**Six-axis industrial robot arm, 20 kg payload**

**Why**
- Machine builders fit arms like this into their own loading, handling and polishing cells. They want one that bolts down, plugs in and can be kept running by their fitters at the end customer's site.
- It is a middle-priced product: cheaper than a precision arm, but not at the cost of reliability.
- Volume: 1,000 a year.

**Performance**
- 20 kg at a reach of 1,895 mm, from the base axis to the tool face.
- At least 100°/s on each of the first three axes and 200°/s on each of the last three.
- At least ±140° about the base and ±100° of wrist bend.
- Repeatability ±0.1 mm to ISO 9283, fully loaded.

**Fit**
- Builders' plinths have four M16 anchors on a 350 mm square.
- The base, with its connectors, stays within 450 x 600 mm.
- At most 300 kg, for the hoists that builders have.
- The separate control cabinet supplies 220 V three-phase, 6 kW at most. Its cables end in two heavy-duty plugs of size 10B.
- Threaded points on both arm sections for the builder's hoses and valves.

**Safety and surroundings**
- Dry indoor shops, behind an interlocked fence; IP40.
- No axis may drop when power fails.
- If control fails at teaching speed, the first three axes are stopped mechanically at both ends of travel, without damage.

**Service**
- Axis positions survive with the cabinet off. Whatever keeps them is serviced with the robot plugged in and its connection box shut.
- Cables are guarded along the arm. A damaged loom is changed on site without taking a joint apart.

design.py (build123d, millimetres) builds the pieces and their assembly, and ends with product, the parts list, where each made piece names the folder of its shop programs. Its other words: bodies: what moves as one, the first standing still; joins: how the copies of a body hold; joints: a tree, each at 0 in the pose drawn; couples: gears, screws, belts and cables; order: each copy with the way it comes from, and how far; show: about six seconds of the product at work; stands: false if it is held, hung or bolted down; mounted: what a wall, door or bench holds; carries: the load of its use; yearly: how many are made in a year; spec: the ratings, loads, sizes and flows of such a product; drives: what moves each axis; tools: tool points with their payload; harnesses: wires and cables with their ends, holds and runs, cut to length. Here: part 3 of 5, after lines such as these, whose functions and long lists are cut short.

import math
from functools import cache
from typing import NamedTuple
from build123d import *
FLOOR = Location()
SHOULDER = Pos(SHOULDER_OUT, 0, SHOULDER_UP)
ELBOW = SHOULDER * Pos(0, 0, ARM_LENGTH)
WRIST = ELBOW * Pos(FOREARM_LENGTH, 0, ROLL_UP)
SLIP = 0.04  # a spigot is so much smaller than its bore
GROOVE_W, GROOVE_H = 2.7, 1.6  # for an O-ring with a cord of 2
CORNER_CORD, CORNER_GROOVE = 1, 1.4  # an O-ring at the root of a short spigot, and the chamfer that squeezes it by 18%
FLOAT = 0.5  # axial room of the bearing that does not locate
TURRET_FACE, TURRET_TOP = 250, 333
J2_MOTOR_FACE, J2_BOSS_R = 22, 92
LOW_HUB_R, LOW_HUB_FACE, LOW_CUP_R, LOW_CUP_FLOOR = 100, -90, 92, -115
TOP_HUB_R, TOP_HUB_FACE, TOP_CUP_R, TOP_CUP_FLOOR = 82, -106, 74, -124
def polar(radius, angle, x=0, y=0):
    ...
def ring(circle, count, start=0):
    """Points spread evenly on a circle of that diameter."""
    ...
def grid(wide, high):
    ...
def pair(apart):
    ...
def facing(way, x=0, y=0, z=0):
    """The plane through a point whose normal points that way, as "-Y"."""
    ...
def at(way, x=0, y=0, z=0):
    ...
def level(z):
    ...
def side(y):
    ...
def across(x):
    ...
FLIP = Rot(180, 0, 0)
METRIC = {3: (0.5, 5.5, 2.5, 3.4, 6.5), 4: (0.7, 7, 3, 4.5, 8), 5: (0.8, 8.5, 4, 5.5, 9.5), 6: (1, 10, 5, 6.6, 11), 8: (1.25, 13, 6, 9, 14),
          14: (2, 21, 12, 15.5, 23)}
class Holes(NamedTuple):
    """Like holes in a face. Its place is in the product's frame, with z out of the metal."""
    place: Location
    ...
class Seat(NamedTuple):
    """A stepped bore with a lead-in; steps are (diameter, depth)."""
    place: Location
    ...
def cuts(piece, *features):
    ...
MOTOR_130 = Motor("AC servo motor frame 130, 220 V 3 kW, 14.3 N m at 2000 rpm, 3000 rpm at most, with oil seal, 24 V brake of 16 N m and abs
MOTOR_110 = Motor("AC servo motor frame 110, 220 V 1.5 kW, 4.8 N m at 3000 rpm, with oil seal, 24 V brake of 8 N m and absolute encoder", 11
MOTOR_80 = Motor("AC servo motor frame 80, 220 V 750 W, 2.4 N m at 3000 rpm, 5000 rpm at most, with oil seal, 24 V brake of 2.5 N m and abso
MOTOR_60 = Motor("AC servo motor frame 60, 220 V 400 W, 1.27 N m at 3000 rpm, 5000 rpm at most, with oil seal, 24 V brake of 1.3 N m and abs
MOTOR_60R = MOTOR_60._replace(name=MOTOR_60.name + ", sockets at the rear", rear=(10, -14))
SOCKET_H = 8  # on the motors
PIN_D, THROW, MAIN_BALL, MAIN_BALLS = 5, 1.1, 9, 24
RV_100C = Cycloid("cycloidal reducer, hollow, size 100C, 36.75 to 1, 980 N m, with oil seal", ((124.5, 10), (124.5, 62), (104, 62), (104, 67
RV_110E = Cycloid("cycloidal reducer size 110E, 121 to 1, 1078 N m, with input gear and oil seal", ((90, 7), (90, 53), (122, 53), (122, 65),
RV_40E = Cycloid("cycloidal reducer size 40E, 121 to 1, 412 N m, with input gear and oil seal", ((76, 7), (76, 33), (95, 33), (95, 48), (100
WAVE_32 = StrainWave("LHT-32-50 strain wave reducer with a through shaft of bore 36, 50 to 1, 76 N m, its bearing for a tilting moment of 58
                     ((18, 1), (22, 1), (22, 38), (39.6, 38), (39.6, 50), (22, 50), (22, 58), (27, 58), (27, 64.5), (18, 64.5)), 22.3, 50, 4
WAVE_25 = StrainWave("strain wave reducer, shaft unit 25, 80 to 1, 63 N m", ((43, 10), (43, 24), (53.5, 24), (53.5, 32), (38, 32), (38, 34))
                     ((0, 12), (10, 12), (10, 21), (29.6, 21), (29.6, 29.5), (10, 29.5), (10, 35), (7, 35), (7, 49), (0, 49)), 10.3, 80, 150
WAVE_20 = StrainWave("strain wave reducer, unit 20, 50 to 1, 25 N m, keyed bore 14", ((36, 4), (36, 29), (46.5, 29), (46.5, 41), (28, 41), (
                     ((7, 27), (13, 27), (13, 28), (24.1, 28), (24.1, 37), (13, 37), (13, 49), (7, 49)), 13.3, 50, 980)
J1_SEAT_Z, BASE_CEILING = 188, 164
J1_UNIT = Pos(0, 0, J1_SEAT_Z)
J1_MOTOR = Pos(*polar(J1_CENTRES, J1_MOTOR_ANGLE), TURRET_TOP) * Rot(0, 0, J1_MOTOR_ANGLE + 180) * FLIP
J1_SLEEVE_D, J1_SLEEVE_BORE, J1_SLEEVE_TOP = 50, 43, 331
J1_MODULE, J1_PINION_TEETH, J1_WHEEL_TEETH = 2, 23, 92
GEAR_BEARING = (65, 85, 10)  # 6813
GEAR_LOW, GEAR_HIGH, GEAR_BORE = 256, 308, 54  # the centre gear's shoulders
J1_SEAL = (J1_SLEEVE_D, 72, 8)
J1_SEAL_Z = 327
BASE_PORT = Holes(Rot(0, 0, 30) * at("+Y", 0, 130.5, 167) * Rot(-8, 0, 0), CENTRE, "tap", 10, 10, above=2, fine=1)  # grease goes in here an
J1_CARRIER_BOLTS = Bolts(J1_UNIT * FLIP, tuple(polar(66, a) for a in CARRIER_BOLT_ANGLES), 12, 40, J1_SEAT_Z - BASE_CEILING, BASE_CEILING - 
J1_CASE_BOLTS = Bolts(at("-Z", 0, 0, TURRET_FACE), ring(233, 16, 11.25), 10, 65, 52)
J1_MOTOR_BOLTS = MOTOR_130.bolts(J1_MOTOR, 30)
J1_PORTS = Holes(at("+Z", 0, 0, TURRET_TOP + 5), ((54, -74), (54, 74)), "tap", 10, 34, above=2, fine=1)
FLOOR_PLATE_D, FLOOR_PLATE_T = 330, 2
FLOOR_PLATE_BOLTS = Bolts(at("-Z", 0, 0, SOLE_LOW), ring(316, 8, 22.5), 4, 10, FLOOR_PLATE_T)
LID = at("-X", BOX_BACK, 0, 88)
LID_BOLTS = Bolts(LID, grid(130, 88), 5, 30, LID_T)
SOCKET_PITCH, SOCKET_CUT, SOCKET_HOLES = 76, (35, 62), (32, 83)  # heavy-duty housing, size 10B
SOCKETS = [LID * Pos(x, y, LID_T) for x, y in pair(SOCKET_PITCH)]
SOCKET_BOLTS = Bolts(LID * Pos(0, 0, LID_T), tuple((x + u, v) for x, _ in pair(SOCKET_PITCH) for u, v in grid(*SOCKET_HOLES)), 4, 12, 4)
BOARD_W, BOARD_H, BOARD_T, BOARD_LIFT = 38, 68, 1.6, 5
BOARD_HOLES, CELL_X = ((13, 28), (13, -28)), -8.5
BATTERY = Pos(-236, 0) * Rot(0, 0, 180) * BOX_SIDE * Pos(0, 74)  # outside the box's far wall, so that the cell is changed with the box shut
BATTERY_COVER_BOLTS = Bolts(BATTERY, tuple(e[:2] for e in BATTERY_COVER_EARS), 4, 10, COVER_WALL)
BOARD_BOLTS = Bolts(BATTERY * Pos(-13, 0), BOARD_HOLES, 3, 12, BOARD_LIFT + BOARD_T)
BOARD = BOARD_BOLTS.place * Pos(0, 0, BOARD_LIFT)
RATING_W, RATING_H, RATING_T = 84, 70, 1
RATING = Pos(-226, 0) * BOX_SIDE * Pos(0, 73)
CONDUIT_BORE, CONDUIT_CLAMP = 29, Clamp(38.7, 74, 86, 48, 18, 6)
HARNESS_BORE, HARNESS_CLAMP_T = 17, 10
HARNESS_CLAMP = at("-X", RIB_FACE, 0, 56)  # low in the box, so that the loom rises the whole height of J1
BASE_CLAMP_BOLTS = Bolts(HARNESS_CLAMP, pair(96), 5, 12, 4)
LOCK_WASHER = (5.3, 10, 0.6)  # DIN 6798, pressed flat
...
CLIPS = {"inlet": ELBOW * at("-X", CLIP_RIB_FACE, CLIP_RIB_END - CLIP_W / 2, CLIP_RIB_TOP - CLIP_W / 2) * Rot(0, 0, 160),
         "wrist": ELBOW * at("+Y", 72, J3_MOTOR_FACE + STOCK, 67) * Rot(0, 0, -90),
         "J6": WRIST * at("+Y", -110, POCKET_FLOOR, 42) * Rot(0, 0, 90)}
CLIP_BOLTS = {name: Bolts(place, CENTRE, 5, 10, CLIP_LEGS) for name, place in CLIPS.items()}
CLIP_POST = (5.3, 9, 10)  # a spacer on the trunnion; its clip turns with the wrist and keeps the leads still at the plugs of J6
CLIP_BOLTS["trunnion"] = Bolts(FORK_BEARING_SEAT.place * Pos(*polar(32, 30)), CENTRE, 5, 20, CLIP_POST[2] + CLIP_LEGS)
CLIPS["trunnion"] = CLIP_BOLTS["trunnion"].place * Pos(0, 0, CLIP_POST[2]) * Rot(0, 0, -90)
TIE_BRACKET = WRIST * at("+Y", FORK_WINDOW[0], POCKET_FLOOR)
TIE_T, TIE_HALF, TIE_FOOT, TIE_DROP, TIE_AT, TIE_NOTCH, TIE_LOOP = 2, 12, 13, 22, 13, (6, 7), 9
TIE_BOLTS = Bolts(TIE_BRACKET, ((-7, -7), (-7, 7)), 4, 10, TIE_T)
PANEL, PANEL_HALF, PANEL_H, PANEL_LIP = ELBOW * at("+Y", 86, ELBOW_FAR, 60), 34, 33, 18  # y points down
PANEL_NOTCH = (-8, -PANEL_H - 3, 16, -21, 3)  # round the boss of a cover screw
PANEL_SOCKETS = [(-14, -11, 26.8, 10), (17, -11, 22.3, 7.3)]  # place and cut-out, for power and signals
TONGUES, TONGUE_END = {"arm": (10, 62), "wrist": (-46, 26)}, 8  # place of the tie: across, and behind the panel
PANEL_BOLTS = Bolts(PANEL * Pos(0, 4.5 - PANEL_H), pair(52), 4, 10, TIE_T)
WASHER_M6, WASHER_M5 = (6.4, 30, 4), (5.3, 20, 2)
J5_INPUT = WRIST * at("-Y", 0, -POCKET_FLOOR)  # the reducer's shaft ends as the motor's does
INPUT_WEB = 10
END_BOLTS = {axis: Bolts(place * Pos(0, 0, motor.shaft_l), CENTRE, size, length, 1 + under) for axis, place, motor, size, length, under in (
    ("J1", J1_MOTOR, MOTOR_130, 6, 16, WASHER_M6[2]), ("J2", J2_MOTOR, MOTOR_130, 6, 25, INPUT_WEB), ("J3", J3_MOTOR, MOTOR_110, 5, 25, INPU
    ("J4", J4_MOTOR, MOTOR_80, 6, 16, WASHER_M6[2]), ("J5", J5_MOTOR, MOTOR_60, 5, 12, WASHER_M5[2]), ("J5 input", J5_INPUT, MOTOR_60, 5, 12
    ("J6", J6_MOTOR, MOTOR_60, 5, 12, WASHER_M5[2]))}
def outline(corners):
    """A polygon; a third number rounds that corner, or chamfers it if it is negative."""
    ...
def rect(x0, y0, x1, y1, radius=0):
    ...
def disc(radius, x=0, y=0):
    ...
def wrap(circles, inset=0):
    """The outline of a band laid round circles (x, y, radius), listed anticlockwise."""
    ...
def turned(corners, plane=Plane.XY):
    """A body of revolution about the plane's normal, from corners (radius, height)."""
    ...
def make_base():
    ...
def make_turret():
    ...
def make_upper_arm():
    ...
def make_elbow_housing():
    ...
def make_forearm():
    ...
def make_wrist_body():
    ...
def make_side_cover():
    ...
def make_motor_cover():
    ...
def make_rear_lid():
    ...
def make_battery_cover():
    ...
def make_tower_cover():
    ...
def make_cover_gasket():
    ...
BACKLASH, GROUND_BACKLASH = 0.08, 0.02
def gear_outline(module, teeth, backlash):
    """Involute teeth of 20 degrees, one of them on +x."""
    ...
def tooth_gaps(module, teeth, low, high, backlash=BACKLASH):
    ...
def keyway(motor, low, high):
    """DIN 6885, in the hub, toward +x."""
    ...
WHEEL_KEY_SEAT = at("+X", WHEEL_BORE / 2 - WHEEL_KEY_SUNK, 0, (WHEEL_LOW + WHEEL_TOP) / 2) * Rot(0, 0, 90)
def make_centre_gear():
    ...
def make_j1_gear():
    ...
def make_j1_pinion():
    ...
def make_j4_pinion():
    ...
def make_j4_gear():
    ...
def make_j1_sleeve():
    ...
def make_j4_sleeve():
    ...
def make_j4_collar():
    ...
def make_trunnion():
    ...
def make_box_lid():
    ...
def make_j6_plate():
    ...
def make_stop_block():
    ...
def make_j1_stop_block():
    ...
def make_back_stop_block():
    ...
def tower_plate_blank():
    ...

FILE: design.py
def make_tower_foot():
    with BuildPart() as foot:
        extrude(tower_plate_blank(), TOWER_PLATE_T)
        with Locations(TOWER.inverse() * Pos(0, 0, TURRET_TOP)):
            Hole(J1_SLEEVE_BORE / 2)
    return foot.part


def make_tower_tube():
    with BuildPart() as tower:
        with BuildSketch():
            RectangleRounded(TOWER_W, TOWER_W, TOWER_R)
            offset(amount=-TOWER_WALL, mode=Mode.SUBTRACT)
        extrude(amount=TOWER_H)
        extrude(TOWER_TUBE.inverse() * TOWER_COVER * rect(*TOWER_WINDOW), -TOWER_WALL, mode=Mode.SUBTRACT)
        add(cuts(TOWER_TUBE, TOWER_OUTLET, TOWER_COVER_BOLTS.tapped(), LOOM_CLAMP_HOLES), mode=Mode.SUBTRACT)
    return tower.part


def tower_lid_blank():
    with BuildSketch() as blank:
        add(tower_plate_blank())
        with Locations(TOWER.inverse() * Pos(0, 0, TURRET_TOP)):
            RectangleRounded(*ENTRY_WINDOW, mode=Mode.SUBTRACT)
    return blank.sketch


def make_tower_lid():
    with BuildPart() as lid:
        extrude(tower_lid_blank(), TOWER_PLATE_T)
        add(ENTRY_BOLTS.tapped().cut(TOWER_LID), mode=Mode.SUBTRACT)
    return lid.part


def make_floor_plate():
    with BuildPart() as plate:
        with BuildSketch():
            Circle(FLOOR_PLATE_D / 2)
            with Locations(*FLOOR_PLATE_BOLTS.points):
                Circle(FLOOR_PLATE_BOLTS.clear().d / 2, mode=Mode.SUBTRACT)
        extrude(amount=FLOOR_PLATE_T)
    return plate.part


def make_conduit_bracket():
    t = BRACKET_T
    with BuildPart() as bracket:
        extrude(across(0) * outline([(-BRACKET_FOOT, 0), (0, 0, 2 * t), (0, BRACKET_UP), (-t, BRACKET_UP), (-t, t, t), (-BRACKET_FOOT, t)]), BRACKET_R, both=True)
        with BuildSketch(side(0)):
            with Locations((0, BRACKET_UP)):
                Circle(BRACKET_R)
                Rectangle(2 * BRACKET_R, BRACKET_R, align=(Align.CENTER, Align.MAX), mode=Mode.SUBTRACT)
        extrude(amount=t)
        extrude(side(0) * disc(BRACKET_HOLE / 2, 0, BRACKET_UP), t, mode=Mode.SUBTRACT)
        add(cuts(BRACKET, BRACKET_BOLTS.clear(), FITTING_BOLTS[0].tapped()), mode=Mode.SUBTRACT)
    return bracket.part


def make_tie_bracket():
    t = TIE_T
    with BuildPart() as bracket:
        extrude(Plane.XZ * outline([(-TIE_FOOT, 0), (t, 0, t), (t, -TIE_DROP), (2 * t, -TIE_DROP), (2 * t, t, 2 * t), (-TIE_FOOT, t)]), TIE_HALF, both=True)
        with BuildSketch(across(t)):
            with Locations((-TIE_HALF, -TIE_AT), (TIE_HALF, -TIE_AT)):
                RectangleRounded(2 * TIE_NOTCH[1], TIE_NOTCH[0], 1)
        extrude(amount=t, mode=Mode.SUBTRACT)
        add(TIE_BOLTS.clear().cut(TIE_BRACKET), mode=Mode.SUBTRACT)
    return bracket.part


def panel_face():
    with BuildSketch() as face:
        add(outline([(-PANEL_HALF, 0), (-PANEL_HALF, -PANEL_H, 3), (PANEL_HALF, -PANEL_H, 3), (PANEL_HALF, 0)]))
        add(rect(*PANEL_NOTCH), mode=Mode.SUBTRACT)
        for x, y, wide, high in PANEL_SOCKETS:
            with Locations((x, y)):
                RectangleRounded(wide, high, 0.3, mode=Mode.SUBTRACT)
        with Locations(*[PANEL.inverse() * PANEL_BOLTS.place * Pos(*p) for p in PANEL_BOLTS.points]):
            Circle(PANEL_BOLTS.clear().d / 2, mode=Mode.SUBTRACT)
    return face.sketch


def panel_tongues():
    """The leg that is bent inward; y runs away from the panel."""
    with BuildSketch() as leg:
        add(rect(-PANEL_HALF, TIE_T, PANEL_HALF, PANEL_LIP))
        for x, y in TONGUES.values():
            add([rect(x, 3 * TIE_T, 0, PANEL_LIP), rect(x - TIE_HALF, 3 * TIE_T, x + TIE_HALF, y + TONGUE_END, 3)])
            with Locations((x - TIE_HALF, y), (x + TIE_HALF, y)):
                RectangleRounded(2 * TIE_NOTCH[1], TIE_NOTCH[0], 1, mode=Mode.SUBTRACT)
    return leg.sketch


def make_plug_bracket():
    t = TIE_T
    with BuildPart() as bracket:
        extrude(across(0) * outline([(-t, 0), (t, 0, t), (t, -2 * t), (2 * t, -2 * t), (2 * t, t, 2 * t), (-t, t)]), PANEL_HALF, both=True)
        extrude(panel_face(), t)
        extrude(facing("+Y", 0, t) * panel_tongues(), t)
    return bracket.part


def motor_plate_blank():
    with BuildSketch() as blank:
        add(outline(MOTOR_PLATE_SHAPE))
        Circle(MOTOR_60.pilot / 2 + 0.15, mode=Mode.SUBTRACT)
        with Locations(*[MOTOR_PLATE.inverse() * PLATE_BOLTS.place * Pos(*p) for p in PLATE_BOLTS.points]):
            SlotCenterToCenter(SLOT_TRAVEL, METRIC[5][3], mode=Mode.SUBTRACT)
    return blank.sketch


def make_motor_plate():
    with BuildPart() as plate:
        extrude(motor_plate_blank(), MOTOR_PLATE_T)
        add(J5_MOTOR_BOLTS.tapped(MOTOR_PLATE_T).cut(MOTOR_PLATE), mode=Mode.SUBTRACT)
    return plate.part


def make_bearing_retainer():
    with BuildPart() as retainer:
        with BuildSketch():
            Circle(RETAINER_D / 2)
            Circle(RETAINER_BORE / 2, mode=Mode.SUBTRACT)
            with Locations(*RETAINER_BOLTS.points):
                Circle(METRIC[4][3] / 2, mode=Mode.SUBTRACT)
        extrude(amount=RETAINER_T)
    return retainer.part


def make_rating_plate():
    with BuildPart() as plate:
        with BuildSketch():
            RectangleRounded(RATING_W, RATING_H, 2)
        extrude(amount=RATING_T)
    return plate.part


def make_battery_board():
    with BuildPart() as board:
        with BuildSketch():
            Rectangle(BOARD_W, BOARD_H)
            with Locations(*BOARD_HOLES):
                Circle(1.6, mode=Mode.SUBTRACT)
            with Locations((CELL_X + 6, 23.25), (CELL_X - 6, -23.25)):  # pegs of the Keystone 2460 cell holder
                Circle(1.32, mode=Mode.SUBTRACT)
        extrude(amount=BOARD_T)
    return board.part


# ================================================================ bought pieces
@cache
def make_screw(size, length):
    _, head, key, _, _ = METRIC[size]
    with BuildPart() as screw:
        add(turned([(0, -length), (size / 2, -length, -min(0.12 * size, 0.6)), (size / 2, 0), (head / 2, 0), (head / 2, size, -size / 10), (0, size)]))
        with BuildSketch(level(size)):
            RegularPolygon(key / 2, 6, major_radius=False)
        extrude(amount=-0.55 * size, mode=Mode.SUBTRACT)
    return screw.part


def make_tie_rod():
    r, long = TOWER_RODS.size / 2, TOWER_RODS.length
    return turned([(0, -long), (r, -long, -0.6), (r, 0, -0.6), (0, 0)])


NUT_FLATS, NUT_H = 10, 5.2  # ISO 4032 M6


def make_nut():
    with BuildPart() as nut:
        with BuildSketch():
            RegularPolygon(NUT_FLATS / 2, 6, major_radius=False)
        extrude(amount=NUT_H)
        corner = NUT_FLATS / 2 + 1
        add(turned([(TOWER_RODS.size / 2, 0), (corner, 0, -1.1), (corner, NUT_H, -1.1), (TOWER_RODS.size / 2, NUT_H)]), mode=Mode.INTERSECT)
    return nut.part


@cache
def make_ring(bore, outer, high):
    """A washer or spacer."""
    return turned([(bore / 2, 0), (outer / 2, 0), (outer / 2, high), (bore / 2, high)])


DOWEL_PRESS = 0.012  # m6 in a reamed hole


@cache
def make_dowel(d, length):
    r = (d + DOWEL_PRESS) / 2
    return turned([(0, 0), (r, 0, -d / 10), (r, length, -d / 10), (0, length)])


DIAMOND_PLAY, DIAMOND_LAND, DIAMOND_ANGLE = 0.03, 2, 30  # the hole may lie 0.075 nearer to the spigot's centre or further from it


@cache
def make_diamond_pin(d, length):
    """A round shank, and a head that four flats relieve to two lands on the y axis."""
    r, head = (d + DOWEL_PRESS) / 2, (d - DIAMOND_PLAY) / 2
    slope = math.tan(math.radians(DIAMOND_ANGLE))
    tip = math.sqrt(head**2 - (DIAMOND_LAND / 2) ** 2) + DIAMOND_LAND / 2 / slope
    with BuildPart() as pin:
        add(turned([(0, 0), (r, 0, -d / 10), (r, length / 2), (head, length / 2), (head, length, -d / 10), (0, length)]))
        with BuildSketch(level(length / 2)):
            Circle(d)
            Polygon((tip * slope, 0), (0, tip), (-tip * slope, 0), (0, -tip), mode=Mode.SUBTRACT)
        extrude(amount=length / 2, mode=Mode.SUBTRACT)
    return pin.part


PLUG_L = 7


def make_grease_plug():
    with BuildPart() as plug:
        add(turned([(0, 0), (5, 0), (5, -PLUG_L, -0.7), (0, -PLUG_L)]))
        with BuildSketch():
            RegularPolygon(2.5, 6, major_radius=False)
        extrude(amount=-4, mode=Mode.SUBTRACT)
    return plug.part


def groove(radius, z):
    return turned([(radius - GROOVE_H, z - GROOVE_W / 2), (radius + 1, z - GROOVE_W / 2), (radius + 1, z + GROOVE_W / 2), (radius - GROOVE_H, z + GROOVE_W / 2)])


@cache
def make_o_ring(seat):
    with BuildPart() as o_ring:
        Torus(seat / 2 - GROOVE_H / 2, 1)
    return o_ring.part


def make_corner_o_ring(seat):
    """Drawn on the seat's face, in its chamfer."""
    inset = CORNER_GROOVE * (1 - math.sqrt(0.5))
    with BuildPart() as o_ring:
        with Locations((0, 0, -inset)):
            Torus(seat.steps[0][0] / 2 + inset, CORNER_CORD / 2)
    return o_ring.part


def make_shaft_seal(shaft, outer, wide):
    """DIN 3760 A; the air side is z = 0."""
    r, h = shaft / 2, (outer - shaft) / 2
    shell = [(0.93, 0), (1, 0.1), (1, 0.9), (0.93, 1), (0.76, 1), (0.72, 0.95), (0.72, 0.28)]
    lip = [(0.3, 0.28), (0.25, 0.42), (0.3, 0.56), (0.3, 0.76), (0.36, 0.8), (0.36, 0.88), (0.3, 0.95), (0.23, 0.95), (0, 0.72), (0.205, 0.28), (0.22, 0)]
    return turned([(r + a * h, b * wide) for a, b in shell] + [(r + a * wide, b * wide) for a, b in lip])


@cache
def make_bearing_ring(bore, outer, wide, inner):
    """One ring of a thin ball bearing; the outer one is drawn with its row of balls."""
    middle, ball = (bore + outer) / 4, (outer - bore) / 8
    edge, land = (bore / 2, middle - 0.6 * ball) if inner else (outer / 2, middle + 0.6 * ball)
    with BuildPart() as race:
        with BuildSketch(Plane.XZ):
            add(outline([(edge, 0, -0.6), (land, 0), (land, wide), (edge, wide, -0.6)]))
            with Locations((middle, wide / 2)):
                Circle(ball + 0.05 * inner, mode=Mode.SUBTRACT if inner else Mode.ADD)
        revolve(axis=Axis.Z)
    return race.part


# ---------------------------------------------------------------- servo motors
POWER_PLUG, ENCODER_PLUG = (34, 26, 70, 46), (26, 18, 59, 52)  # diameter, thread, height to the bend, length of the outlet
PLUG_THREAD_L = 10
POWER_SOCKET, ENCODER_SOCKET = (14.2, 10), (13.3, 7.3)  # mouths for Mini-Fit plugs of 2 x 3 and Micro-Fit plugs of 2 x 4 pins


def socket_seats(motor):
    """Where the power and the encoder socket stand on the motor."""
    if motor.rear:
        return [at("-Z", 0, y, -motor.ends[2] - SOCKET_H) for y in motor.rear]
    return [at("+Y", 0, y + SOCKET_H, -z) for y, z in zip((motor.flat, motor.cap / 2), motor.sockets)]


def motor_socket(motor, which):
    with BuildPart() as socket:
        if motor is MOTOR_130:
            d, thread, _, _ = (POWER_PLUG, ENCODER_PLUG)[which]
            extrude(rect(-d / 2, -d / 2, d / 2, d / 2, 3), -SOCKET_H - 2.5)
            extrude(disc(thread / 2), PLUG_THREAD_L)
        else:
            x, y = [size / 2 for size in (POWER_SOCKET, ENCODER_SOCKET)[which]]
            extrude(rect(-x - 1.5, -y - 1.5, x + 1.5, y + 1.5), -SOCKET_H - 2)
            extrude(rect(-x, -y, x, y), -SOCKET_H - 1.2, mode=Mode.SUBTRACT)
    return socket_seats(motor)[which] * socket.part


def motor_frame(motor):
    with BuildSketch() as frame:
        RegularPolygon(motor.flat, 8, major_radius=False, rotation=22.5)
        fillet(frame.vertices(), motor.frame / 10)
        with PolarLocations(motor.flat / math.cos(math.radians(22.5)), 8, 22.5):
            Circle(motor.frame / 30, mode=Mode.SUBTRACT)
    return frame.sketch


def key_seat(motor):
    """The key's underside, on the shaft."""
    wide, long = motor.key
    return Plane((motor.shaft / 2 - wide / 2 - 0.5, 0, motor.shaft_l - 1 - long / 2), (0, 0, 1), (1, 0, 0)).location


@cache
def make_key(wide, long):
    with BuildPart() as key:
        with BuildSketch():
            SlotOverall(long, wide)
        extrude(amount=wide)
    return key.part


def end_thread(motor):
    return 6 if motor in (MOTOR_130, MOTOR_80) else 5


END_THREAD_L = 16


@cache
def make_motor_stator(motor):
    half, back = motor.frame / 2, -motor.ends[0]
    with BuildPart() as stator:
        with BuildSketch():
            RectangleRounded(motor.frame, motor.frame, motor.frame / 8)
            with Locations(*ring(motor.circle, 4, 45)):
                Circle(METRIC[motor.screw][3] / 2, mode=Mode.SUBTRACT)
        extrude(amount=-motor.flange_t)
        extrude(level(-motor.flange_t) * motor_frame(motor), back + motor.flange_t)
        add(turned([(0, 0), ((motor.pilot - SLIP) / 2, 0), ((motor.pilot - SLIP) / 2, motor.pilot_h, -0.5), (0, motor.pilot_h)]))
        if motor.pilot_h > 4:
            add(groove(motor.pilot / 2, motor.pilot_h / 2), mode=Mode.SUBTRACT)
        journal, air = motor.shaft / 2 + 3.05, half * 0.55 + 0.5
        add(turned([(0, 9), (journal, 9), (journal, -motor.flange_t), (air, -motor.flange_t), (air, back + 6), (journal, back + 6), (journal, back), (0, back)]), mode=Mode.SUBTRACT)
        if motor.sockets[0] < motor.ends[0]:
            add(motor_socket(motor, 0))
    return stator.part


@cache
def make_motor_brake(motor):
    front, back, journal = -motor.ends[0], -motor.ends[1], motor.shaft / 2 + 3.5
    with BuildPart() as brake:
        extrude(level(front) * motor_frame(motor), back - front)
        add(turned([(0, front), (motor.frame * 0.6, front), (motor.frame * 0.6, back + motor.frame / 6), (motor.flat - 3, back), (0, back)]), mode=Mode.INTERSECT)
        add(turned([(0, front), (motor.frame * 0.36, front), (motor.frame * 0.36, front - 6), (journal, front - 6), (journal, back), (0, back)]), mode=Mode.SUBTRACT)
        if motor.sockets[0] > motor.ends[0] and not motor.rear:
            add(motor_socket(motor, 0))
    return brake.part


@cache
def make_motor_encoder(motor):
    front, back, r = -motor.ends[1], -motor.ends[2], motor.cap / 2
    with BuildPart() as encoder:
        add(turned([(r, front), (r, back, 5), (0, back), (0, back + 3), (r - 3, back + 3), (r - 3, front - 14), (2, front - 14), (2, front - 12), (r - 3, front - 12), (r - 3, front)]))
        add(motor_socket(motor, 1))
        if motor.rear:
            add(motor_socket(motor, 0))
    return encoder.part


@cache
def make_motor_rotor(motor):
    """Shaft with magnets, brake disc and code wheel."""
    r, journal, magnets, lining, wheel = (motor.shaft - 0.02) / 2, motor.shaft / 2 + 3, motor.frame * 0.275, motor.frame * 0.34, motor.cap / 2 - 9
    stator, brake = -motor.ends[0], -motor.ends[1]
    with BuildPart() as rotor:
        add(turned([(0, motor.shaft_l), (r, motor.shaft_l, -0.5), (r, motor.shoulder), (journal, motor.shoulder), (journal, -motor.flange_t - 6), (magnets, -motor.flange_t - 6), (magnets, stator + 12),
                    (journal, stator + 12), (journal, stator - 0.3), (lining, stator - 0.3), (lining, stator - 5.7), (journal, stator - 5.7), (journal, brake - 9), (wheel, brake - 9), (wheel, brake - 11), (0, brake - 11)]))
        add(key_seat(motor) * make_key(*motor.key), mode=Mode.SUBTRACT)
        extrude(level(motor.shaft_l) * disc(end_thread(motor) / 2), -END_THREAD_L, mode=Mode.SUBTRACT)
    return rotor.part


@cache
def make_angled_plug(d, thread, high, long):
    r = d / 2 - 2
    with BuildPart() as plug:
        add(turned([(thread / 2, 0), (d / 2, 0, -1), (d / 2, 18, -1), (r, 18), (r, 24), (d / 2, 24, -1), (d / 2, 34, -1), (0, 34), (0, PLUG_THREAD_L), (thread / 2, PLUG_THREAD_L)]))
        with BuildLine(Plane.XZ) as path:
            FilletPolyline((0, 34), (0, high), (long - 16, high), radius=r + 3)
        sweep(level(34) * disc(r), path.line)
        add(turned([(0, -16), (d / 2, -16, -1), (d / 2, 0, 4), (0, 0)], facing("+X", long, 0, high)))
    return plug.part


# ---------------------------------------------------------------- cycloidal reducers, their insides
def crank_points(unit):
    return ring(2 * unit.crank_r, unit.cranks)


def post_points(unit):
    return ring(unit.pin_circle * 0.64, unit.cranks, 180 / unit.cranks)


def disc_t(unit):
    return (unit.discs[1] - unit.discs[0] - 0.5) / 2


def raceways(unit):
    with BuildPart() as ways:
        with Locations(*[(0, 0, z) for z in unit.ball_rows]):
            Torus(unit.carrier_r + 1.5, MAIN_BALL / 2 + 0.1)
    return ways.part


def make_cycloid_case(unit, place, bolts):
    low, top, inside = unit.case[0][1], unit.case[-1][1], unit.carrier_r + 3
    seal, (first, last) = unit.seal[1] / 2, unit.discs
    mouth = [(inside, unit.spigot[1] + 0.5), (seal, unit.spigot[1] + 0.5)] * (seal > inside) + [(seal, low)]
    spigot = unit.case[-1][0] - SLIP / 2
    with BuildPart() as case:
        add(turned([(*unit.case[0], -1), *unit.case[1:-2], (spigot, unit.case[-2][1]), (spigot, top, -0.5), (inside, top), (inside, last + 0.5), (unit.pin_circle / 2, last + 0.5),
                    (unit.pin_circle / 2, first - 0.5), (inside, first - 0.5), *mouth]))
        with BuildSketch(level(first - 0.5)):  # ring pins
            with Locations(*ring(unit.pin_circle, unit.pins)):
                Circle(PIN_D / 2)
        extrude(amount=last - first + 1)
        add([raceways(unit), groove(unit.case[-1][0], top - 2.7)], mode=Mode.SUBTRACT)
        add(cuts(place, bolts.clear(), *[bolts.spot()] * bool(bolts.sunk)), mode=Mode.SUBTRACT)
    return case.part


def make_cycloid_carrier(unit, place, bolts, *pins):
    (spigot, long), (first, last), bore = unit.spigot, unit.discs, unit.bore / 2
    with BuildPart() as carrier:
        add(turned([(bore, 0), (spigot - SLIP / 2, 0, -0.5), (spigot - SLIP / 2, long), (unit.carrier_r, long), (unit.carrier_r, first - 0.2), (bore, first - 0.2)]))
        add(turned([(bore, last + 0.2), (unit.carrier_r, last + 0.2), (unit.carrier_r, unit.length), (bore, unit.length)]))
        with BuildSketch(level(first - 0.2)):  # posts through the discs
            with Locations(*post_points(unit)):
                Circle(unit.cam / 2 - 3)
        extrude(amount=last - first + 0.4)
        with Locations(*crank_points(unit)):
            Hole(unit.journal / 2 + 0.05)
        if unit.planet_z[0] < first:
            with BuildSketch():
                with Locations(*crank_points(unit)):
                    Circle(unit.module * (unit.planet / 2 + 1) + 1)
            extrude(amount=unit.planet_z[1] + 0.5, mode=Mode.SUBTRACT)
        else:
            add(Seat(Pos(0, 0, unit.length), ((GEAR_BEARING[1], GEAR_BEARING[2]), (78, GEAR_BEARING[2] + 2))).cut(), mode=Mode.SUBTRACT)
        add([raceways(unit), groove(spigot, 2.4), *cuts(place, bolts.tapped(), *[pin.mating()._replace(kind="flat", d=pin.d) for pin in pins])], mode=Mode.SUBTRACT)
    return carrier.part


def make_main_bearing(unit):
    """A row of balls in their cage; case and carrier are the rings."""
    r = unit.carrier_r + 1.5
    with BuildPart() as row:
        add(turned([(r - 0.7, -2), (r + 0.7, -2), (r + 0.7, 2), (r - 0.7, 2)]))
        with PolarLocations(r, MAIN_BALLS):
            Sphere(MAIN_BALL / 2)
    return row.part


def make_cycloid_disc(unit, way):
    """The disc that is thrown toward +x (way 1) or -x (way -1)."""
    lobes = []
    for k in range(8 * (unit.pins - 1)):
        t = 360 * k / (8 * (unit.pins - 1))
        centre = Vector(polar(unit.pin_circle / 2, t)) - Vector(polar(THROW, unit.pins * t))
        normal = (Vector(polar(unit.pin_circle / 2, t)) - Vector(polar(THROW * unit.pins, unit.pins * t))).normalized()
        lobes.append((centre - normal * (PIN_D / 2 + 0.12)) * way)
    with BuildPart() as wheel:
        extrude(Face(Wire([Edge.make_three_point_arc(lobes[k - 2], lobes[k - 1], lobes[k]) for k in range(0, len(lobes), 2)])), disc_t(unit), dir=(0, 0, 1))
        with BuildSketch():
            Circle(unit.bore / 2 + (1 if unit is RV_100C else 18 - unit.bore / 2))
            with Locations(*crank_points(unit)):
                Circle(unit.cam / 2 + 0.05)
            with Locations(*post_points(unit)):
                Circle(unit.cam / 2 - 1)
        extrude(amount=disc_t(unit), mode=Mode.SUBTRACT)
    return wheel.part


def make_crankshaft(unit):
    """With its planet gear and the needle cages on both eccentrics."""
    (low, high), (first, last) = unit.planet_z, unit.discs
    with BuildPart() as crank:
        extrude(level(3) * disc(unit.journal / 2), max(high, unit.length - 3) - 3)
        extrude(level(first) * disc(unit.cam / 2, THROW), disc_t(unit))
        extrude(level(last) * disc(unit.cam / 2, -THROW), -disc_t(unit))
        extrude(level(low) * Rot(0, 0, 180 + 180 / unit.planet) * gear_outline(unit.module, unit.planet, GROUND_BACKLASH), high - low, dir=(0, 0, 1))
    return crank.part


def make_input_gear(unit, motor, reach):
    """Drawn on its motor; reach is from the motor's face to the carrier's."""
    end, hub, stem = motor.shaft_l + 1, motor.shaft / 2 + 6, unit.module * (unit.sun / 2 + 1)
    _, _, _, clear, sunk = METRIC[end_thread(motor)]
    teeth, tip = reach - unit.planet_z[1] - 3, reach - unit.planet_z[0]
    with BuildPart() as gear:
        add(turned([(motor.shaft / 2, motor.shoulder, -0.5), (hub, motor.shoulder), (hub, end + 6, -2), (stem, end + 6), (stem, tip), (sunk / 2, tip), (sunk / 2, end + INPUT_WEB), (clear / 2, end + INPUT_WEB),
                    (clear / 2, end), (motor.shaft / 2, end)]))
        add([tooth_gaps(unit.module, unit.sun, teeth, tip, GROUND_BACKLASH), keyway(motor, 0, end)], mode=Mode.SUBTRACT)
    return gear.part


# ---------------------------------------------------------------- strain wave units, their insides
def make_wave_housing(unit, place, bolts):
    """Circular spline, input cover and the outer ring of the crossed roller bearing. That of J6 is open toward its motor."""
    (out, long), (cup, end), low, top = unit.output, unit.cup, unit.housing[0][1], unit.housing[-1][1]
    middle = (low + long) / 2
    mouth = [(cup + 0.1, top)] if unit is WAVE_20 else [(unit.hole, top), (unit.hole, end + 1), (cup + 0.1, end + 1)]
    with BuildPart() as housing:
        add(turned([*[(r - SLIP / 2, z, -0.5) if z in (low, top) else (r - SLIP / 2, z) for r, z in unit.housing], *mouth, (cup + 0.1, end - 9),
                    (cup + 2, end - 9), (cup + 2, long + 0.3), (out + 0.1, long + 0.3), (out + 0.1, middle + 3), (out + 3.1, middle), (out + 0.1, middle - 3), (out + 0.1, low)]))
        add(bolts.clear().cut(place), mode=Mode.SUBTRACT)
    return housing.part


def make_wave_output(unit, place, bolts):
    """Output flange with its rollers and the flexspline cup."""
    (out, long), (cup, end), middle = unit.output, unit.cup, (unit.housing[0][1] + unit.output[1]) / 2
    out -= SLIP / 2
    centre = [(unit.hole, 0)] if unit is WAVE_32 else [(unit.hole, 11), (0, 11), (0, 0)]
    with BuildPart() as output:
        add(turned([(out, 0, -0.5), (out, middle - 2.9), (out + 2.9, middle), (out, middle + 2.9), (out, long), (cup, long), (cup, end), (cup - 1.2, end), (cup - 1.2, long + 1), (unit.hole, long + 1), *centre]))
        add(bolts.tapped().cut(place), mode=Mode.SUBTRACT)
    return output.part


def make_wave_generator(unit):
    with BuildPart() as generator:
        add(turned(unit.generator))
        if unit is WAVE_32:
            add(J4_WHEEL_BOLTS.tapped()._replace(kind="flat").cut(J4_UNIT), mode=Mode.SUBTRACT)
        elif unit is WAVE_25:
            shaft = J5_UNIT.inverse() * J5_INPUT
            add(shaft * key_seat(MOTOR_60) * make_key(*MOTOR_60.key), mode=Mode.SUBTRACT)
            extrude(shaft * Pos(0, 0, MOTOR_60.shaft_l) * disc(end_thread(MOTOR_60) / 2), -END_THREAD_L, mode=Mode.SUBTRACT)
        else:
            add(keyway(MOTOR_60, 0, 50), mode=Mode.SUBTRACT)
    return generator.part


# ---------------------------------------------------------------- belt of J5, HTD 5M
BELT_BACK, BELT_LAND, BELT_TOOTH = 1.17, 0.57, [(0.58, 1.94), (1.07, 1.6), (1.4, 0.97), (1.55, 0)]
PULLEY_R = [teeth * BELT_PITCH / math.tau for teeth in PULLEY_TEETH]
BELT_LEAN = math.asin((PULLEY_R[0] - PULLEY_R[1]) / BELT_CENTRES)
BELT_RUN = BELT_CENTRES * math.cos(BELT_LEAN)


def on_belt(s, h):
    """The point s along the loop, clockwise from the top of the motor's pulley, and h outside the pitch line."""
    (r1, r2), a = PULLEY_R, BELT_LEAN
    if s < BELT_RUN:
        return (r1 + h) * math.sin(a) + s * math.cos(a), (r1 + h) * math.cos(a) - s * math.sin(a)
    s -= BELT_RUN
    if s < r2 * (math.pi - 2 * a):
        return polar(r2 + h, 90 - math.degrees(a + s / r2), BELT_CENTRES)
    s -= r2 * (math.pi - 2 * a)
    if s < BELT_RUN:
        return BELT_CENTRES + (r2 + h) * math.sin(a) - s * math.cos(a), -(r2 + h) * math.cos(a) - s * math.sin(a)
    return polar(r1 + h, math.degrees(a - (s - BELT_RUN) / r1) - 90)


def make_belt():
    tooth = [(-u, depth) for u, depth in BELT_TOOTH[::-1]] + BELT_TOOTH
    inside = Wire.make_polygon([on_belt((k + 0.5) * BELT_PITCH + u, -BELT_LAND - depth) for k in range(BELT_TEETH) for u, depth in tooth])
    back = wrap([(0, 0, PULLEY_R[0] + BELT_BACK), (BELT_CENTRES, 0, PULLEY_R[1] + BELT_BACK)])
    with BuildPart() as belt:
        extrude(level(-BELT_W / 2) * Face(back.wire(), [inside]), BELT_W, dir=(0, 0, 1))
    return belt.part


def make_pulley(teeth, hub_end, flanged):
    """Drawn on the motor's shaft. The large one has no flanges, so that the belt slides on."""
    r, middle, end = teeth * BELT_PITCH / math.tau - BELT_LAND - 0.03, -BELT_PLANE - POCKET_FLOOR, MOTOR_60.shaft_l + 1
    low, high, rim, recess = middle - PULLEY_FACE / 2, middle + PULLEY_FACE / 2, 1.1 * (r + BELT_LAND), WASHER_M5[1] / 2 + 1
    back, front = low - PULLEY_FLANGE, end + PULLEY_RECESS
    tread = [(rim, back), (rim, low), (r, low), (r, high), (rim, high), (rim, front)] if flanged else [(r, back), (r, front)]
    with BuildPart() as pulley:
        add(turned([(MOTOR_60.shaft / 2, hub_end, -0.5), (13, hub_end), (13, back), *tread, (recess, front), (recess, end), (MOTOR_60.shaft / 2, end)]))
        with BuildSketch(level(low if flanged else back)):
            with PolarLocations(r, teeth):
                add(outline([(0.3, 1.75), (-2.16, 1.52, 1.4), (-2.16, -1.52, 1.4), (0.3, -1.75)]))
        extrude(amount=PULLEY_FACE if flanged else front - back, mode=Mode.SUBTRACT)
        add(keyway(MOTOR_60, 0, end), mode=Mode.SUBTRACT)
    return pulley.part


# ---------------------------------------------------------------- buffers, clamps, fittings and sockets
def make_buffer(layer):
    """The urethane pad, or the steel foot or cap that is bonded to it."""
    (low, high), bolts = BUFFER_LAYERS[layer], BUFFER_BOLTS[0]
    with BuildPart() as buffer:
        extrude(level(low) * rect(-BUFFER_W / 2, -BUFFER_H / 2, BUFFER_W / 2, BUFFER_H / 2, 3), high - low)
        with BuildSketch():
            with Locations(*bolts.points):
                Circle(bolts.spot().d / 2)
        if layer == "foot":
            extrude(amount=bolts.grip)
            add(bolts.clear().cut(BUFFERS[0]), mode=Mode.SUBTRACT)
        else:
            extrude(amount=BUFFER_T, mode=Mode.SUBTRACT)
    return buffer.part


def clamp_threads(clamp):
    return Holes(Pos(0, 0, clamp.high / 2) * FLIP, pair(clamp.pitch), "tap", clamp.screw, clamp.high / 2)


def make_clamp_half(clamp, upper):
    x, middle = clamp.wide / 2, clamp.high / 2
    with BuildPart() as half:
        with BuildSketch(Plane.XZ):
            if upper:
                add(outline([(-x, middle), (x, middle), (x, clamp.high, -middle / 2), (-x, clamp.high, -middle / 2)]))
            else:
                add(outline([(-x, 0, -2), (x, 0, -2), (x, middle), (-x, middle)]))
            add(disc(clamp.bore / 2, 0, middle), mode=Mode.SUBTRACT)
        extrude(amount=clamp.long / 2, both=True)
        with Locations(*pair(clamp.pitch)):
            Cylinder((clamp.screw if upper else METRIC[clamp.screw][3]) / 2, 3 * clamp.high, mode=Mode.SUBTRACT)
    return half.part

def make_harness_clamp():  # its jaws are drawn shut, as one ring
    with BuildPart() as clamp:
        with BuildSketch():
            SlotCenterToCenter(2 * BASE_CLAMP_BOLTS.points[1][0], 14)
        extrude(amount=BASE_CLAMP_BOLTS.grip)
        extrude(disc(HARNESS_BORE), HARNESS_CLAMP_T)
        grip = HARNESS_BORE / 2
        add(turned([(0, 0), (grip + 2, 0), (grip, 2), (grip, HARNESS_CLAMP_T - 2), (grip + 2, HARNESS_CLAMP_T), (0, HARNESS_CLAMP_T)]), mode=Mode.SUBTRACT)
        add(BASE_CLAMP_BOLTS.clear().cut(HARNESS_CLAMP), mode=Mode.SUBTRACT)
    return clamp.part


BUSH_WALL, BUSH_LIP, BUSH_L = 1.5, 3, 5


def make_cable_bush(hole):
    """It lines the mouth of a bore; the underside of its lip is z = 0."""
    bore, lip = hole / 2 - BUSH_WALL, hole / 2 + 2.5
    return turned([(hole / 2, -BUSH_L, -0.5), (hole / 2, 0), (lip, 0), (lip, BUSH_LIP, 1), (bore, BUSH_LIP, 2.5), (bore, -BUSH_L)])


def make_grommet():
    bore, hole, lip, inside = GROMMET_BORE / 2, GROMMET_HOLE / 2, GROMMET_D / 2, -TOWER_WALL - GROMMET_LIP
    return turned([(bore, GROMMET_LIP, 2), (lip, GROMMET_LIP, 1), (lip, 0), (hole, 0), (hole, -TOWER_WALL), (hole + 1, -TOWER_WALL), (hole, inside), (bore, inside, 2)])


def make_entry_half():  # its slit rubber inserts are drawn as part of it
    with BuildPart() as half:
        with BuildSketch():
            RectangleRounded(ENTRY_W, ENTRY_L, 5)
            for y, cable in ENTRY_BORES.values():
                add(disc(cable / 2, 0, y), mode=Mode.SUBTRACT)
        extrude(amount=ENTRY_H)
        add(ENTRY_BOLTS.clear().cut(ENTRY), mode=Mode.SUBTRACT)
        split(bisect_by=Plane.YZ)
    return half.part


def make_conduit_fitting():
    grip = CONDUIT_CLAMP.bore / 2
    with BuildPart() as fitting:
        add(turned([(grip, 0), (FITTING_D / 2, 0), (FITTING_D / 2, FITTING_T, 1), (23.5, FITTING_T), (23.5, FITTING_L - 14), (25, FITTING_L - 14), (25, FITTING_L, 2), (grip, FITTING_L, -1.5)]))
        add(FITTING_BOLTS[0].clear().cut(FITTINGS[0]), mode=Mode.SUBTRACT)
    return fitting.part


def make_fitting_ring():
    return turned([(28, FITTING_T), (33, FITTING_T), (33, FITTING_T + 4, 1.5), (28, FITTING_T + 4)])


SOCKET_BACK, CONTACT_PITCH = 8, (4.4, 8.4)


def make_base_socket():
    """Bulkhead housing of size 10B with its insert and the pins for the locking lever."""
    with BuildPart() as socket:
        with BuildSketch():
            RectangleRounded(43, 93, 4)
            with Locations(*grid(*SOCKET_HOLES)):
                Circle(METRIC[4][3] / 2, mode=Mode.SUBTRACT)
        extrude(amount=SOCKET_BOLTS.grip)
        extrude(rect(-21.5, -36.5, 21.5, 36.5, 4), 27)
        extrude(rect(-16.5, -28.5, 16.5, 28.5, 6), -SOCKET_BACK)
        extrude(level(27) * rect(-18, -33, 18, 33, 2), -12, mode=Mode.SUBTRACT)
        with BuildSketch(level(15)):
            with GridLocations(*CONTACT_PITCH, 6, 6):
                Rectangle(1.6, 1.6)
        extrude(amount=8)
        with Locations(at("+Y", 0, 38.5, 18), at("+Y", 0, -38.5, 18)):
            Cylinder(3.5, 5)
    return socket.part


def make_p_clip(bore):
    r = bore / 2 + CLIP_WALL
    with BuildPart() as clip:
        with BuildSketch(Plane.XZ):
            add([disc(r, CLIP_ARM, r), rect(-CLIP_W / 2, 0, CLIP_ARM, CLIP_LEGS)])
            add(disc(bore / 2, CLIP_ARM, r), mode=Mode.SUBTRACT)
        extrude(amount=CLIP_W / 2, both=True)
        Hole(2.65)
    return clip.part


# ================================================================ places
def in_mesh(place, teeth, mate, mate_teeth):
    """The place, turned so that a gear on it meshes with its mate."""
    there, back = (mate.inverse() * place).position, (place.inverse() * mate).position
    sense = round(Plane(place).z_dir.dot(Plane(mate).z_dir))
    return place * Rot(0, 0, math.degrees(math.atan2(back.Y, back.X) + sense * math.atan2(there.Y, there.X) * mate_teeth / teeth) + 180 / teeth)


def under_belt(place, tooth, x):
    """The place, turned so that a pulley on it has a groove under that tooth of the belt."""
    u, v = on_belt((tooth + 0.5) * BELT_PITCH, 0)
    return place * Rot(0, 0, math.degrees(math.atan2(v, u - x)))


J1_ROTOR = in_mesh(J1_MOTOR, J1_PINION_TEETH, FLOOR, J1_WHEEL_TEETH)
J2_ROTOR = SHOULDER * at("-Y", 0, J2_MOTOR_FACE)
J3_ROTOR = ELBOW * at("-Y", 0, J3_MOTOR_FACE)
J4_ROTOR = in_mesh(J4_MOTOR, J4_PINION_TEETH, J4_WHEEL, J4_WHEEL_TEETH)
J5_ROTOR = under_belt(MOTOR_PLATE, BELT_TEETH - 3, 0)
J5_PULLEY = under_belt(J5_INPUT, 35, BELT_CENTRES)
J6_ROTOR = J6_PLATE
J5_GENERATOR = J5_PULLEY * J5_INPUT.inverse() * J5_UNIT
BIG_MOTORS = [J1_MOTOR, J2_MOTOR]
POWER_PLUGS = [place * socket_seats(MOTOR_130)[0] * Rot(0, 0, turn) for place, turn in zip(BIG_MOTORS, (84, 0))]
ENCODER_PLUGS = [place * socket_seats(MOTOR_130)[1] * Rot(0, 0, turn) for place, turn in zip(BIG_MOTORS, (-10, -25))]
GEAR_BEARINGS = [Pos(0, 0, GEAR_LOW - GEAR_BEARING[2]), Pos(0, 0, GEAR_HIGH)]
FORK_BEARING_PLACE = FORK_BEARING_SEAT.place * Pos(0, 0, -FLOAT - FORK_BEARING[2])
GREASE_PLUGS = [*[holes.place * Pos(*p) for holes in (J1_PORTS, J2_PORT) for p in holes.points], SHOULDER * at("-Y", 0, LOW_CUP_FLOOR), ELBOW * at("-Y", 0, TOP_CUP_FLOOR), J4_PORT.place, J3_PORT.place, BASE_PORT.place, J4_OUTLET.place]
CYCLOIDS = {"J1": (RV_100C, J1_UNIT), "J2": (RV_110E, J2_UNIT), "J3": (RV_40E, J3_UNIT)}

# Every screwed joint, under the body that carries it.
SCREWED = {
    "base": [J1_CARRIER_BOLTS, LID_BOLTS, SOCKET_BOLTS, BOARD_BOLTS, BASE_CLAMP_BOLTS, *EARTH_BOLTS, FLOOR_PLATE_BOLTS, BATTERY_COVER_BOLTS],
    "turret": [J1_CASE_BOLTS, J1_MOTOR_BOLTS, J1_STOP_BOLTS, *BUFFER_BOLTS[2:5], LOOM_CLAMP_BOLTS, ENTRY_BOLTS, TOWER_COVER_BOLTS, BRACKET_BOLTS, FITTING_BOLTS[0],
               J2_SHORT_BOLTS, BACK_STOP_BOLTS, J2_MOTOR_BOLTS, STOP_BOLTS[0], BUFFER_BOLTS[0]],
    "upper arm": [J2_CARRIER_BOLTS, *ARM_CLAMP_BOLTS, STOP_BOLTS[1], BUFFER_BOLTS[1], BUFFER_BOLTS[5], J3_CARRIER_BOLTS],
    "elbow": [J3_CASE_BOLTS, J3_MOTOR_BOLTS, J4_MOTOR_BOLTS, J4_CASE_BOLTS, FITTING_BOLTS[1], MOTOR_COVER_BOLTS, REAR_LID_BOLTS, CLIP_BOLTS["inlet"], CLIP_BOLTS["wrist"], PANEL_BOLTS],
    "forearm": [J4_OUTPUT_BOLTS, ROOT_BOLTS, J5_CASE_BOLTS, J5_MOTOR_BOLTS, PLATE_BOLTS, RETAINER_BOLTS, CLIP_BOLTS["J6"], TIE_BOLTS, *SIDE_COVER_BOLTS],
    "wrist": [J5_OUTPUT_BOLTS, TRUNNION_BOLTS, CLIP_BOLTS["trunnion"], J6_MOTOR_BOLTS, J6_PLATE_BOLTS, J6_CASE_BOLTS],
    "flange": [TOOL_BOLTS],
    "J4 input": [J4_WHEEL_BOLTS],
    "J5 input": [END_BOLTS["J5 input"]],
    **{f"{axis} rotor": [END_BOLTS[axis]] for axis in ("J1", "J2", "J3", "J4", "J5", "J6")},
}
ALL_BOLTS = [bolts for joints in SCREWED.values() for bolts in joints]


def copies(places, piece):
    return [place * piece for place in places]


def screws(size, length):
    return copies([head for bolts in ALL_BOLTS if bolts[2:4] == (size, length) for head in bolts.heads()], make_screw(size, length))


def dowels(*joints):
    return [pins.place * Pos(*p, -pins.length / 2) * make_dowel(pins.d, pins.length) for pins in joints for p in pins.points]


def diamond_pins(*joints):
    """Their lands stand square to the line from the spigot's centre."""
    return [pins.place * Pos(x, y, -pins.length / 2) * Rot(0, 0, math.degrees(math.atan2(y, x))) * make_diamond_pin(pins.d, pins.length) for pins in joints for x, y in pins.points]


def main_bearings(axis):
    unit, place = CYCLOIDS[axis]
    return copies([place * Pos(0, 0, z) for z in unit.ball_rows], make_main_bearing(unit))


def main_seal(axis):
    unit, place = CYCLOIDS[axis]
    return place * Pos(0, 0, unit.case[0][1]) * make_shaft_seal(unit.seal[0] - SLIP, *unit.seal[1:])


def crankshafts(axis):
    unit, place = CYCLOIDS[axis]
    return copies([place * Pos(*p) for p in crank_points(unit)], make_crankshaft(unit))


def cycloid_disc(axis, way):
    unit, place = CYCLOIDS[axis]
    return place * Pos(way * THROW, 0, unit.discs[0] if way > 0 else unit.discs[1] - disc_t(unit)) * make_cycloid_disc(unit, way)


def case_o_ring(axis):
    unit, place = CYCLOIDS[axis]
    return place * Pos(0, 0, unit.case[-1][1] - 2.7) * make_o_ring(2 * unit.case[-1][0])


def carrier_o_ring(axis):
    unit, place = CYCLOIDS[axis]
    return place * Pos(0, 0, 2.4) * make_o_ring(2 * unit.spigot[0])


if __name__ == "__main__":
    assembly = Compound(children=[
        FLOOR * make_base(),  # Base-1
        RATING * make_rating_plate(),  # Rating plate-1
        LID * make_box_lid(),  # Box lid-1
        *copies(SOCKETS, make_base_socket()),  # Base socket
        BOARD * make_battery_board(),  # Battery board-1
        *copies([BOARD_BOLTS.place * Pos(*p) for p in BOARD_HOLES], make_ring(3.2, 6, BOARD_LIFT)),  # Spacer
        BATTERY * make_battery_cover(),  # Battery cover-1
        FLOOR_PLATE_BOLTS.place * make_floor_plate(),  # Floor plate-1
        HARNESS_CLAMP * make_harness_clamp(),  # Harness clamp-1
        *copies([bolts.place for bolts in EARTH_BOLTS], make_ring(*LOCK_WASHER)),  # Earth lock washer
        FLOOR * make_j1_sleeve(),  # J1 sleeve-1
        *copies([at("-Z", 0, 0, BASE_CEILING), Pos(0, 0, TURRET_TOP + TOWER_PLATE_T)], make_cable_bush(J1_SLEEVE_BORE)),  # J1 cable bush
        J1_UNIT * make_cycloid_case(RV_100C, J1_UNIT, J1_CASE_BOLTS),  # J1 reducer case-1
        J1_UNIT * make_cycloid_carrier(RV_100C, J1_UNIT, J1_CARRIER_BOLTS),  # J1 reducer carrier-1
        *main_bearings("J1"),  # J1 main bearing
        main_seal("J1"),  # J1 main seal-1
        *crankshafts("J1"),  # J1 crankshaft
        cycloid_disc("J1", 1),  # J1 disc A-1
        cycloid_disc("J1", -1),  # J1 disc B-1
        case_o_ring("J1"),  # J1 case O-ring-1
        carrier_o_ring("J1"),  # J1 carrier O-ring-1
        FLOOR * make_centre_gear(),  # Centre gear-1
        FLOOR * make_j1_gear(),  # J1 gear-1
        GEAR_BEARINGS[0] * make_bearing_ring(*GEAR_BEARING, True),  # J1 centre bearing inner ring-1
        GEAR_BEARINGS[0] * make_bearing_ring(*GEAR_BEARING, False),  # J1 centre bearing outer ring-1
        GEAR_BEARINGS[1] * make_bearing_ring(*GEAR_BEARING, True),  # Gear bearing inner ring-1
        GEAR_BEARINGS[1] * make_bearing_ring(*GEAR_BEARING, False),  # Gear bearing outer ring-1
        at("-Z", 0, 0, J1_SEAL_Z) * make_shaft_seal(*J1_SEAL),  # J1 sleeve seal-1
        FLOOR * make_turret(),  # Turret-1
        *copies(BIG_MOTORS, make_motor_stator(MOTOR_130)),  # Motor 130 stator
        *copies([J1_ROTOR, J2_ROTOR], make_motor_rotor(MOTOR_130)),  # Motor 130 rotor
        *copies(BIG_MOTORS, make_motor_brake(MOTOR_130)),  # Motor 130 brake
        *copies(BIG_MOTORS, make_motor_encoder(MOTOR_130)),  # Motor 130 encoder
        *copies([place * Pos(0, 0, MOTOR_130.pilot_h / 2) for place in BIG_MOTORS], make_o_ring(MOTOR_130.pilot)),  # Pilot 110 O-ring
        *copies([place * key_seat(MOTOR_130) for place in (J1_ROTOR, J2_ROTOR)], make_key(*MOTOR_130.key)),  # Key 6x28
        *copies(POWER_PLUGS, make_angled_plug(*POWER_PLUG)),  # Power plug
        *copies(ENCODER_PLUGS, make_angled_plug(*ENCODER_PLUG)),  # Signal plug
        J1_ROTOR * make_j1_pinion(),  # J1 pinion-1
        J1_STOP * make_j1_stop_block(),  # J1 stop block-1
        *dowels(J1_STOP_DOWELS),  # Large dowel
        TOWER * make_tower_foot(),  # Tower foot-1
        TOWER_TUBE * make_tower_tube(),  # Tower tube-1
        TOWER_LID * make_tower_lid(),  # Tower lid-1
        *copies(TOWER_RODS.heads(), make_tie_rod()),  # Tie rod
        *copies([TOWER_LID * Pos(*p, TOWER_PLATE_T) for p in TOWER_RODS.points], make_nut()),  # Nut M6
        TOWER_OUTLET.place * make_grommet(),  # Grommet-1
        *copies([LOOM_CLAMP_BOLTS.place, LOOM_CLAMP_BOLTS.clear().place * FLIP], make_clamp_half(LOOM_CLAMP, False)),  # Loom clamp half
        *copies([ENTRY, ENTRY * Rot(0, 0, 180)], make_entry_half()),  # Cable entry half
        TOWER_COVER * make_tower_cover(),  # Tower cover-1
        BRACKET * make_conduit_bracket(),  # Conduit bracket-1
        *copies(FITTINGS, make_conduit_fitting()),  # Conduit fitting
        *copies(FITTINGS, make_fitting_ring()),  # Fitting ring
        J2_UNIT * make_cycloid_case(RV_110E, J2_UNIT, J2_CASE_BOLTS),  # J2 reducer case-1
        J2_UNIT * make_cycloid_carrier(RV_110E, J2_UNIT, J2_CARRIER_BOLTS, J2_CARRIER_DOWEL),  # J2 reducer carrier-1
        *main_bearings("J2"),  # J2 main bearing
        main_seal("J2"),  # J2 main seal-1
        *crankshafts("J2"),  # J2 crankshaft
        cycloid_disc("J2", 1),  # J2 disc A-1
        cycloid_disc("J2", -1),  # J2 disc B-1
        J2_ROTOR * make_input_gear(RV_110E, MOTOR_130, J2_MOTOR_FACE - LOW_HUB_FACE + RECESS),  # J2 input gear-1
        case_o_ring("J2"),  # J2 case O-ring-1
        carrier_o_ring("J2"),  # J2 carrier O-ring-1
        *copies([J2_STOP, J3_STOP], make_stop_block()),  # Stop block
        BACK_STOP * make_back_stop_block(),  # Back stop block-1
        *copies([J2_CASE_BOLTS.place * Pos(*p, J2_CASE_BOLTS.grip) for p in BACK_STOP_BOLTS.points], make_ring(*SHEAR_SLEEVE)),  # Shear sleeve
        *copies(BUFFERS, make_buffer("foot")),  # Buffer foot
        *copies(BUFFERS, make_buffer("pad")),  # Buffer pad
        *copies(BUFFERS, make_buffer("cap")),  # Buffer cap
        SHOULDER * make_upper_arm(),  # Upper arm-1
        *diamond_pins(J2_CARRIER_DOWEL, J3_CARRIER_DOWEL),  # Carrier dowel
        *copies(ARM_CLAMPS, make_clamp_half(CONDUIT_CLAMP, False)),  # Conduit clamp seat
        *copies(ARM_CLAMPS, make_clamp_half(CONDUIT_CLAMP, True)),  # Conduit clamp cap
        J3_UNIT * make_cycloid_case(RV_40E, J3_UNIT, J3_CASE_BOLTS),  # J3 reducer case-1
        J3_UNIT * make_cycloid_carrier(RV_40E, J3_UNIT, J3_CARRIER_BOLTS, J3_CARRIER_DOWEL),  # J3 reducer carrier-1
        *main_bearings("J3"),  # J3 main bearing
        main_seal("J3"),  # J3 main seal-1
        *crankshafts("J3"),  # J3 crankshaft
        cycloid_disc("J3", 1),  # J3 disc A-1
        cycloid_disc("J3", -1),  # J3 disc B-1
        J3_ROTOR * make_input_gear(RV_40E, MOTOR_110, J3_MOTOR_FACE - TOP_HUB_FACE + RECESS),  # J3 input gear-1
        case_o_ring("J3"),  # J3 case O-ring-1
        carrier_o_ring("J3"),  # J3 carrier O-ring-1
        ELBOW * make_elbow_housing(),  # Elbow housing-1
        J3_MOTOR * make_motor_stator(MOTOR_110),  # Motor 110 stator-1
        J3_ROTOR * make_motor_rotor(MOTOR_110),  # Motor 110 rotor-1
        J3_MOTOR * make_motor_brake(MOTOR_110),  # Motor 110 brake-1
        J3_MOTOR * make_motor_encoder(MOTOR_110),  # Motor 110 encoder-1
        J3_MOTOR * Pos(0, 0, MOTOR_110.pilot_h / 2) * make_o_ring(MOTOR_110.pilot),  # Pilot 95 O-ring-1
        J3_ROTOR * key_seat(MOTOR_110) * make_key(*MOTOR_110.key),  # Key 6x20-1
        MOTOR_COVER * make_motor_cover(),  # Elbow cover-1
        REAR_LID * make_rear_lid(),  # Rear lid-1
        J4_MOTOR * make_motor_stator(MOTOR_80),  # Motor 80 stator-1
        J4_ROTOR * make_motor_rotor(MOTOR_80),  # Motor 80 rotor-1
        J4_MOTOR * make_motor_brake(MOTOR_80),  # Motor 80 brake-1
        J4_MOTOR * make_motor_encoder(MOTOR_80),  # Motor 80 encoder-1
        J4_ROTOR * key_seat(MOTOR_80) * make_key(*MOTOR_80.key),  # Key 6x14-1
        J4_MOTOR_SEAT.place * make_corner_o_ring(J4_MOTOR_SEAT),  # Pilot 70 O-ring-1
        J4_SEAT.place * make_corner_o_ring(J4_SEAT),  # J4 case O-ring-1
        J4_ROTOR * make_j4_pinion(),  # J4 pinion-1
        J4_WHEEL * make_j4_gear(),  # J4 gear-1
        J4_UNIT * make_wave_housing(WAVE_32, J4_UNIT, J4_CASE_BOLTS),  # J4 reducer housing-1
        J4_UNIT * make_wave_output(WAVE_32, J4_UNIT, J4_OUTPUT_BOLTS),  # J4 flexspline-1
        J4_UNIT * make_wave_generator(WAVE_32),  # J4 wave generator-1
        ROLL * Pos(0, 0, J4_SEAL_X) * make_shaft_seal(*J4_SEAL),  # J4 sleeve seal-1
        ROLL * make_j4_collar(),  # J4 collar-1
        ROLL * Pos(0, 0, J4_OUTPUT + GROOVE_H / 2) * make_o_ring(J4_GLAND),  # J4 output O-ring-1
        ROLL * make_j4_sleeve(),  # J4 sleeve-1
        ROLL * Pos(0, 0, J4_SLEEVE_BACK) * FLIP * make_cable_bush(J4_SLEEVE_BORE),  # J4 cable bush-1
        *dowels(ROOT_DOWELS, *STOP_DOWELS),  # Dowel
        WRIST * make_forearm(),  # Forearm-1
        *copies(SIDE_COVERS, make_side_cover()),  # Side cover
        *copies([rim * Pos(0, 0, (GASKET_SET - GASKET_T) / 2) for rim in FORK_RIMS], make_cover_gasket()),  # Cover gasket
        J5_MOTOR * make_motor_stator(MOTOR_60R),  # Motor 60R stator-1
        J5_ROTOR * make_motor_rotor(MOTOR_60R),  # Motor 60R rotor-1
        J5_MOTOR * make_motor_brake(MOTOR_60R),  # Motor 60R brake-1
        J5_MOTOR * make_motor_encoder(MOTOR_60R),  # Motor 60R encoder-1
        J6_MOTOR * make_motor_stator(MOTOR_60),  # Motor 60 stator-1
        J6_ROTOR * make_motor_rotor(MOTOR_60),  # Motor 60 rotor-1
        J6_MOTOR * make_motor_brake(MOTOR_60),  # Motor 60 brake-1
        J6_MOTOR * make_motor_encoder(MOTOR_60),  # Motor 60 encoder-1

        *copies([*[place * key_seat(MOTOR_60) for place in (J5_ROTOR, J6_ROTOR, J5_PULLEY)], WHEEL_KEY_SEAT], make_key(*MOTOR_60.key)),  # Key 5x12
        MOTOR_PLATE * make_motor_plate(),  # Tension plate-1
        J5_ROTOR * make_pulley(PULLEY_TEETH[0], MOTOR_60.shoulder, True),  # Small pulley-1
        J5_PULLEY * make_pulley(PULLEY_TEETH[1], WAVE_25.generator[-3][1] - POCKET_FLOOR - J5_OUTPUT, False),  # Large pulley-1
        MOTOR_PLATE * Pos(0, 0, -BELT_PLANE - POCKET_FLOOR) * make_belt(),  # Belt-1
        J5_UNIT * make_wave_housing(WAVE_25, J5_UNIT, J5_CASE_BOLTS),  # J5 reducer housing-1
        J5_UNIT * make_wave_output(WAVE_25, J5_UNIT, J5_OUTPUT_BOLTS),  # J5 flexspline-1
        J5_GENERATOR * make_wave_generator(WAVE_25),  # J5 wave generator-1
        TRUNNION * make_trunnion(),  # Trunnion-1
        FORK_BEARING_PLACE * make_bearing_ring(*FORK_BEARING, True),  # Fork bearing inner ring-1
        FORK_BEARING_PLACE * make_bearing_ring(*FORK_BEARING, False),  # Fork bearing outer ring-1
        FORK_BEARING_SEAT.place * make_bearing_retainer(),  # Bearing retainer-1
        CLIPS["inlet"] * make_p_clip(CLIP_BORES["inlet"]),  # Inlet clip-1
        PANEL * make_plug_bracket(),  # Plug bracket-1
        CLIPS["J6"] * make_p_clip(CLIP_BORES["J6"]),  # Small clip-1
        CLIPS["trunnion"] * make_p_clip(CLIP_BORES["trunnion"]),  # Trunnion clip-1
        CLIP_BOLTS["trunnion"].place * make_ring(*CLIP_POST),  # Clip spacer-1
        CLIPS["wrist"] * make_p_clip(CLIP_BORES["wrist"]),  # Large clip-1
        TIE_BRACKET * make_tie_bracket(),  # Tie bracket-1
        WRIST * make_wrist_body(),  # Wrist body-1
        J6_PLATE * make_j6_plate(),  # J6 plate-1
        *dowels(J6_PLATE_DOWELS),  # Small dowel
        J6_MOTOR_SEAT.place * make_corner_o_ring(J6_MOTOR_SEAT),  # Pilot 50 O-ring-1
        J6_PLATE_SEAT.place * make_corner_o_ring(J6_PLATE_SEAT),  # J6 case O-ring-1
        J6_UNIT * make_wave_housing(WAVE_20, J6_UNIT, J6_CASE_BOLTS),  # J6 reducer housing-1
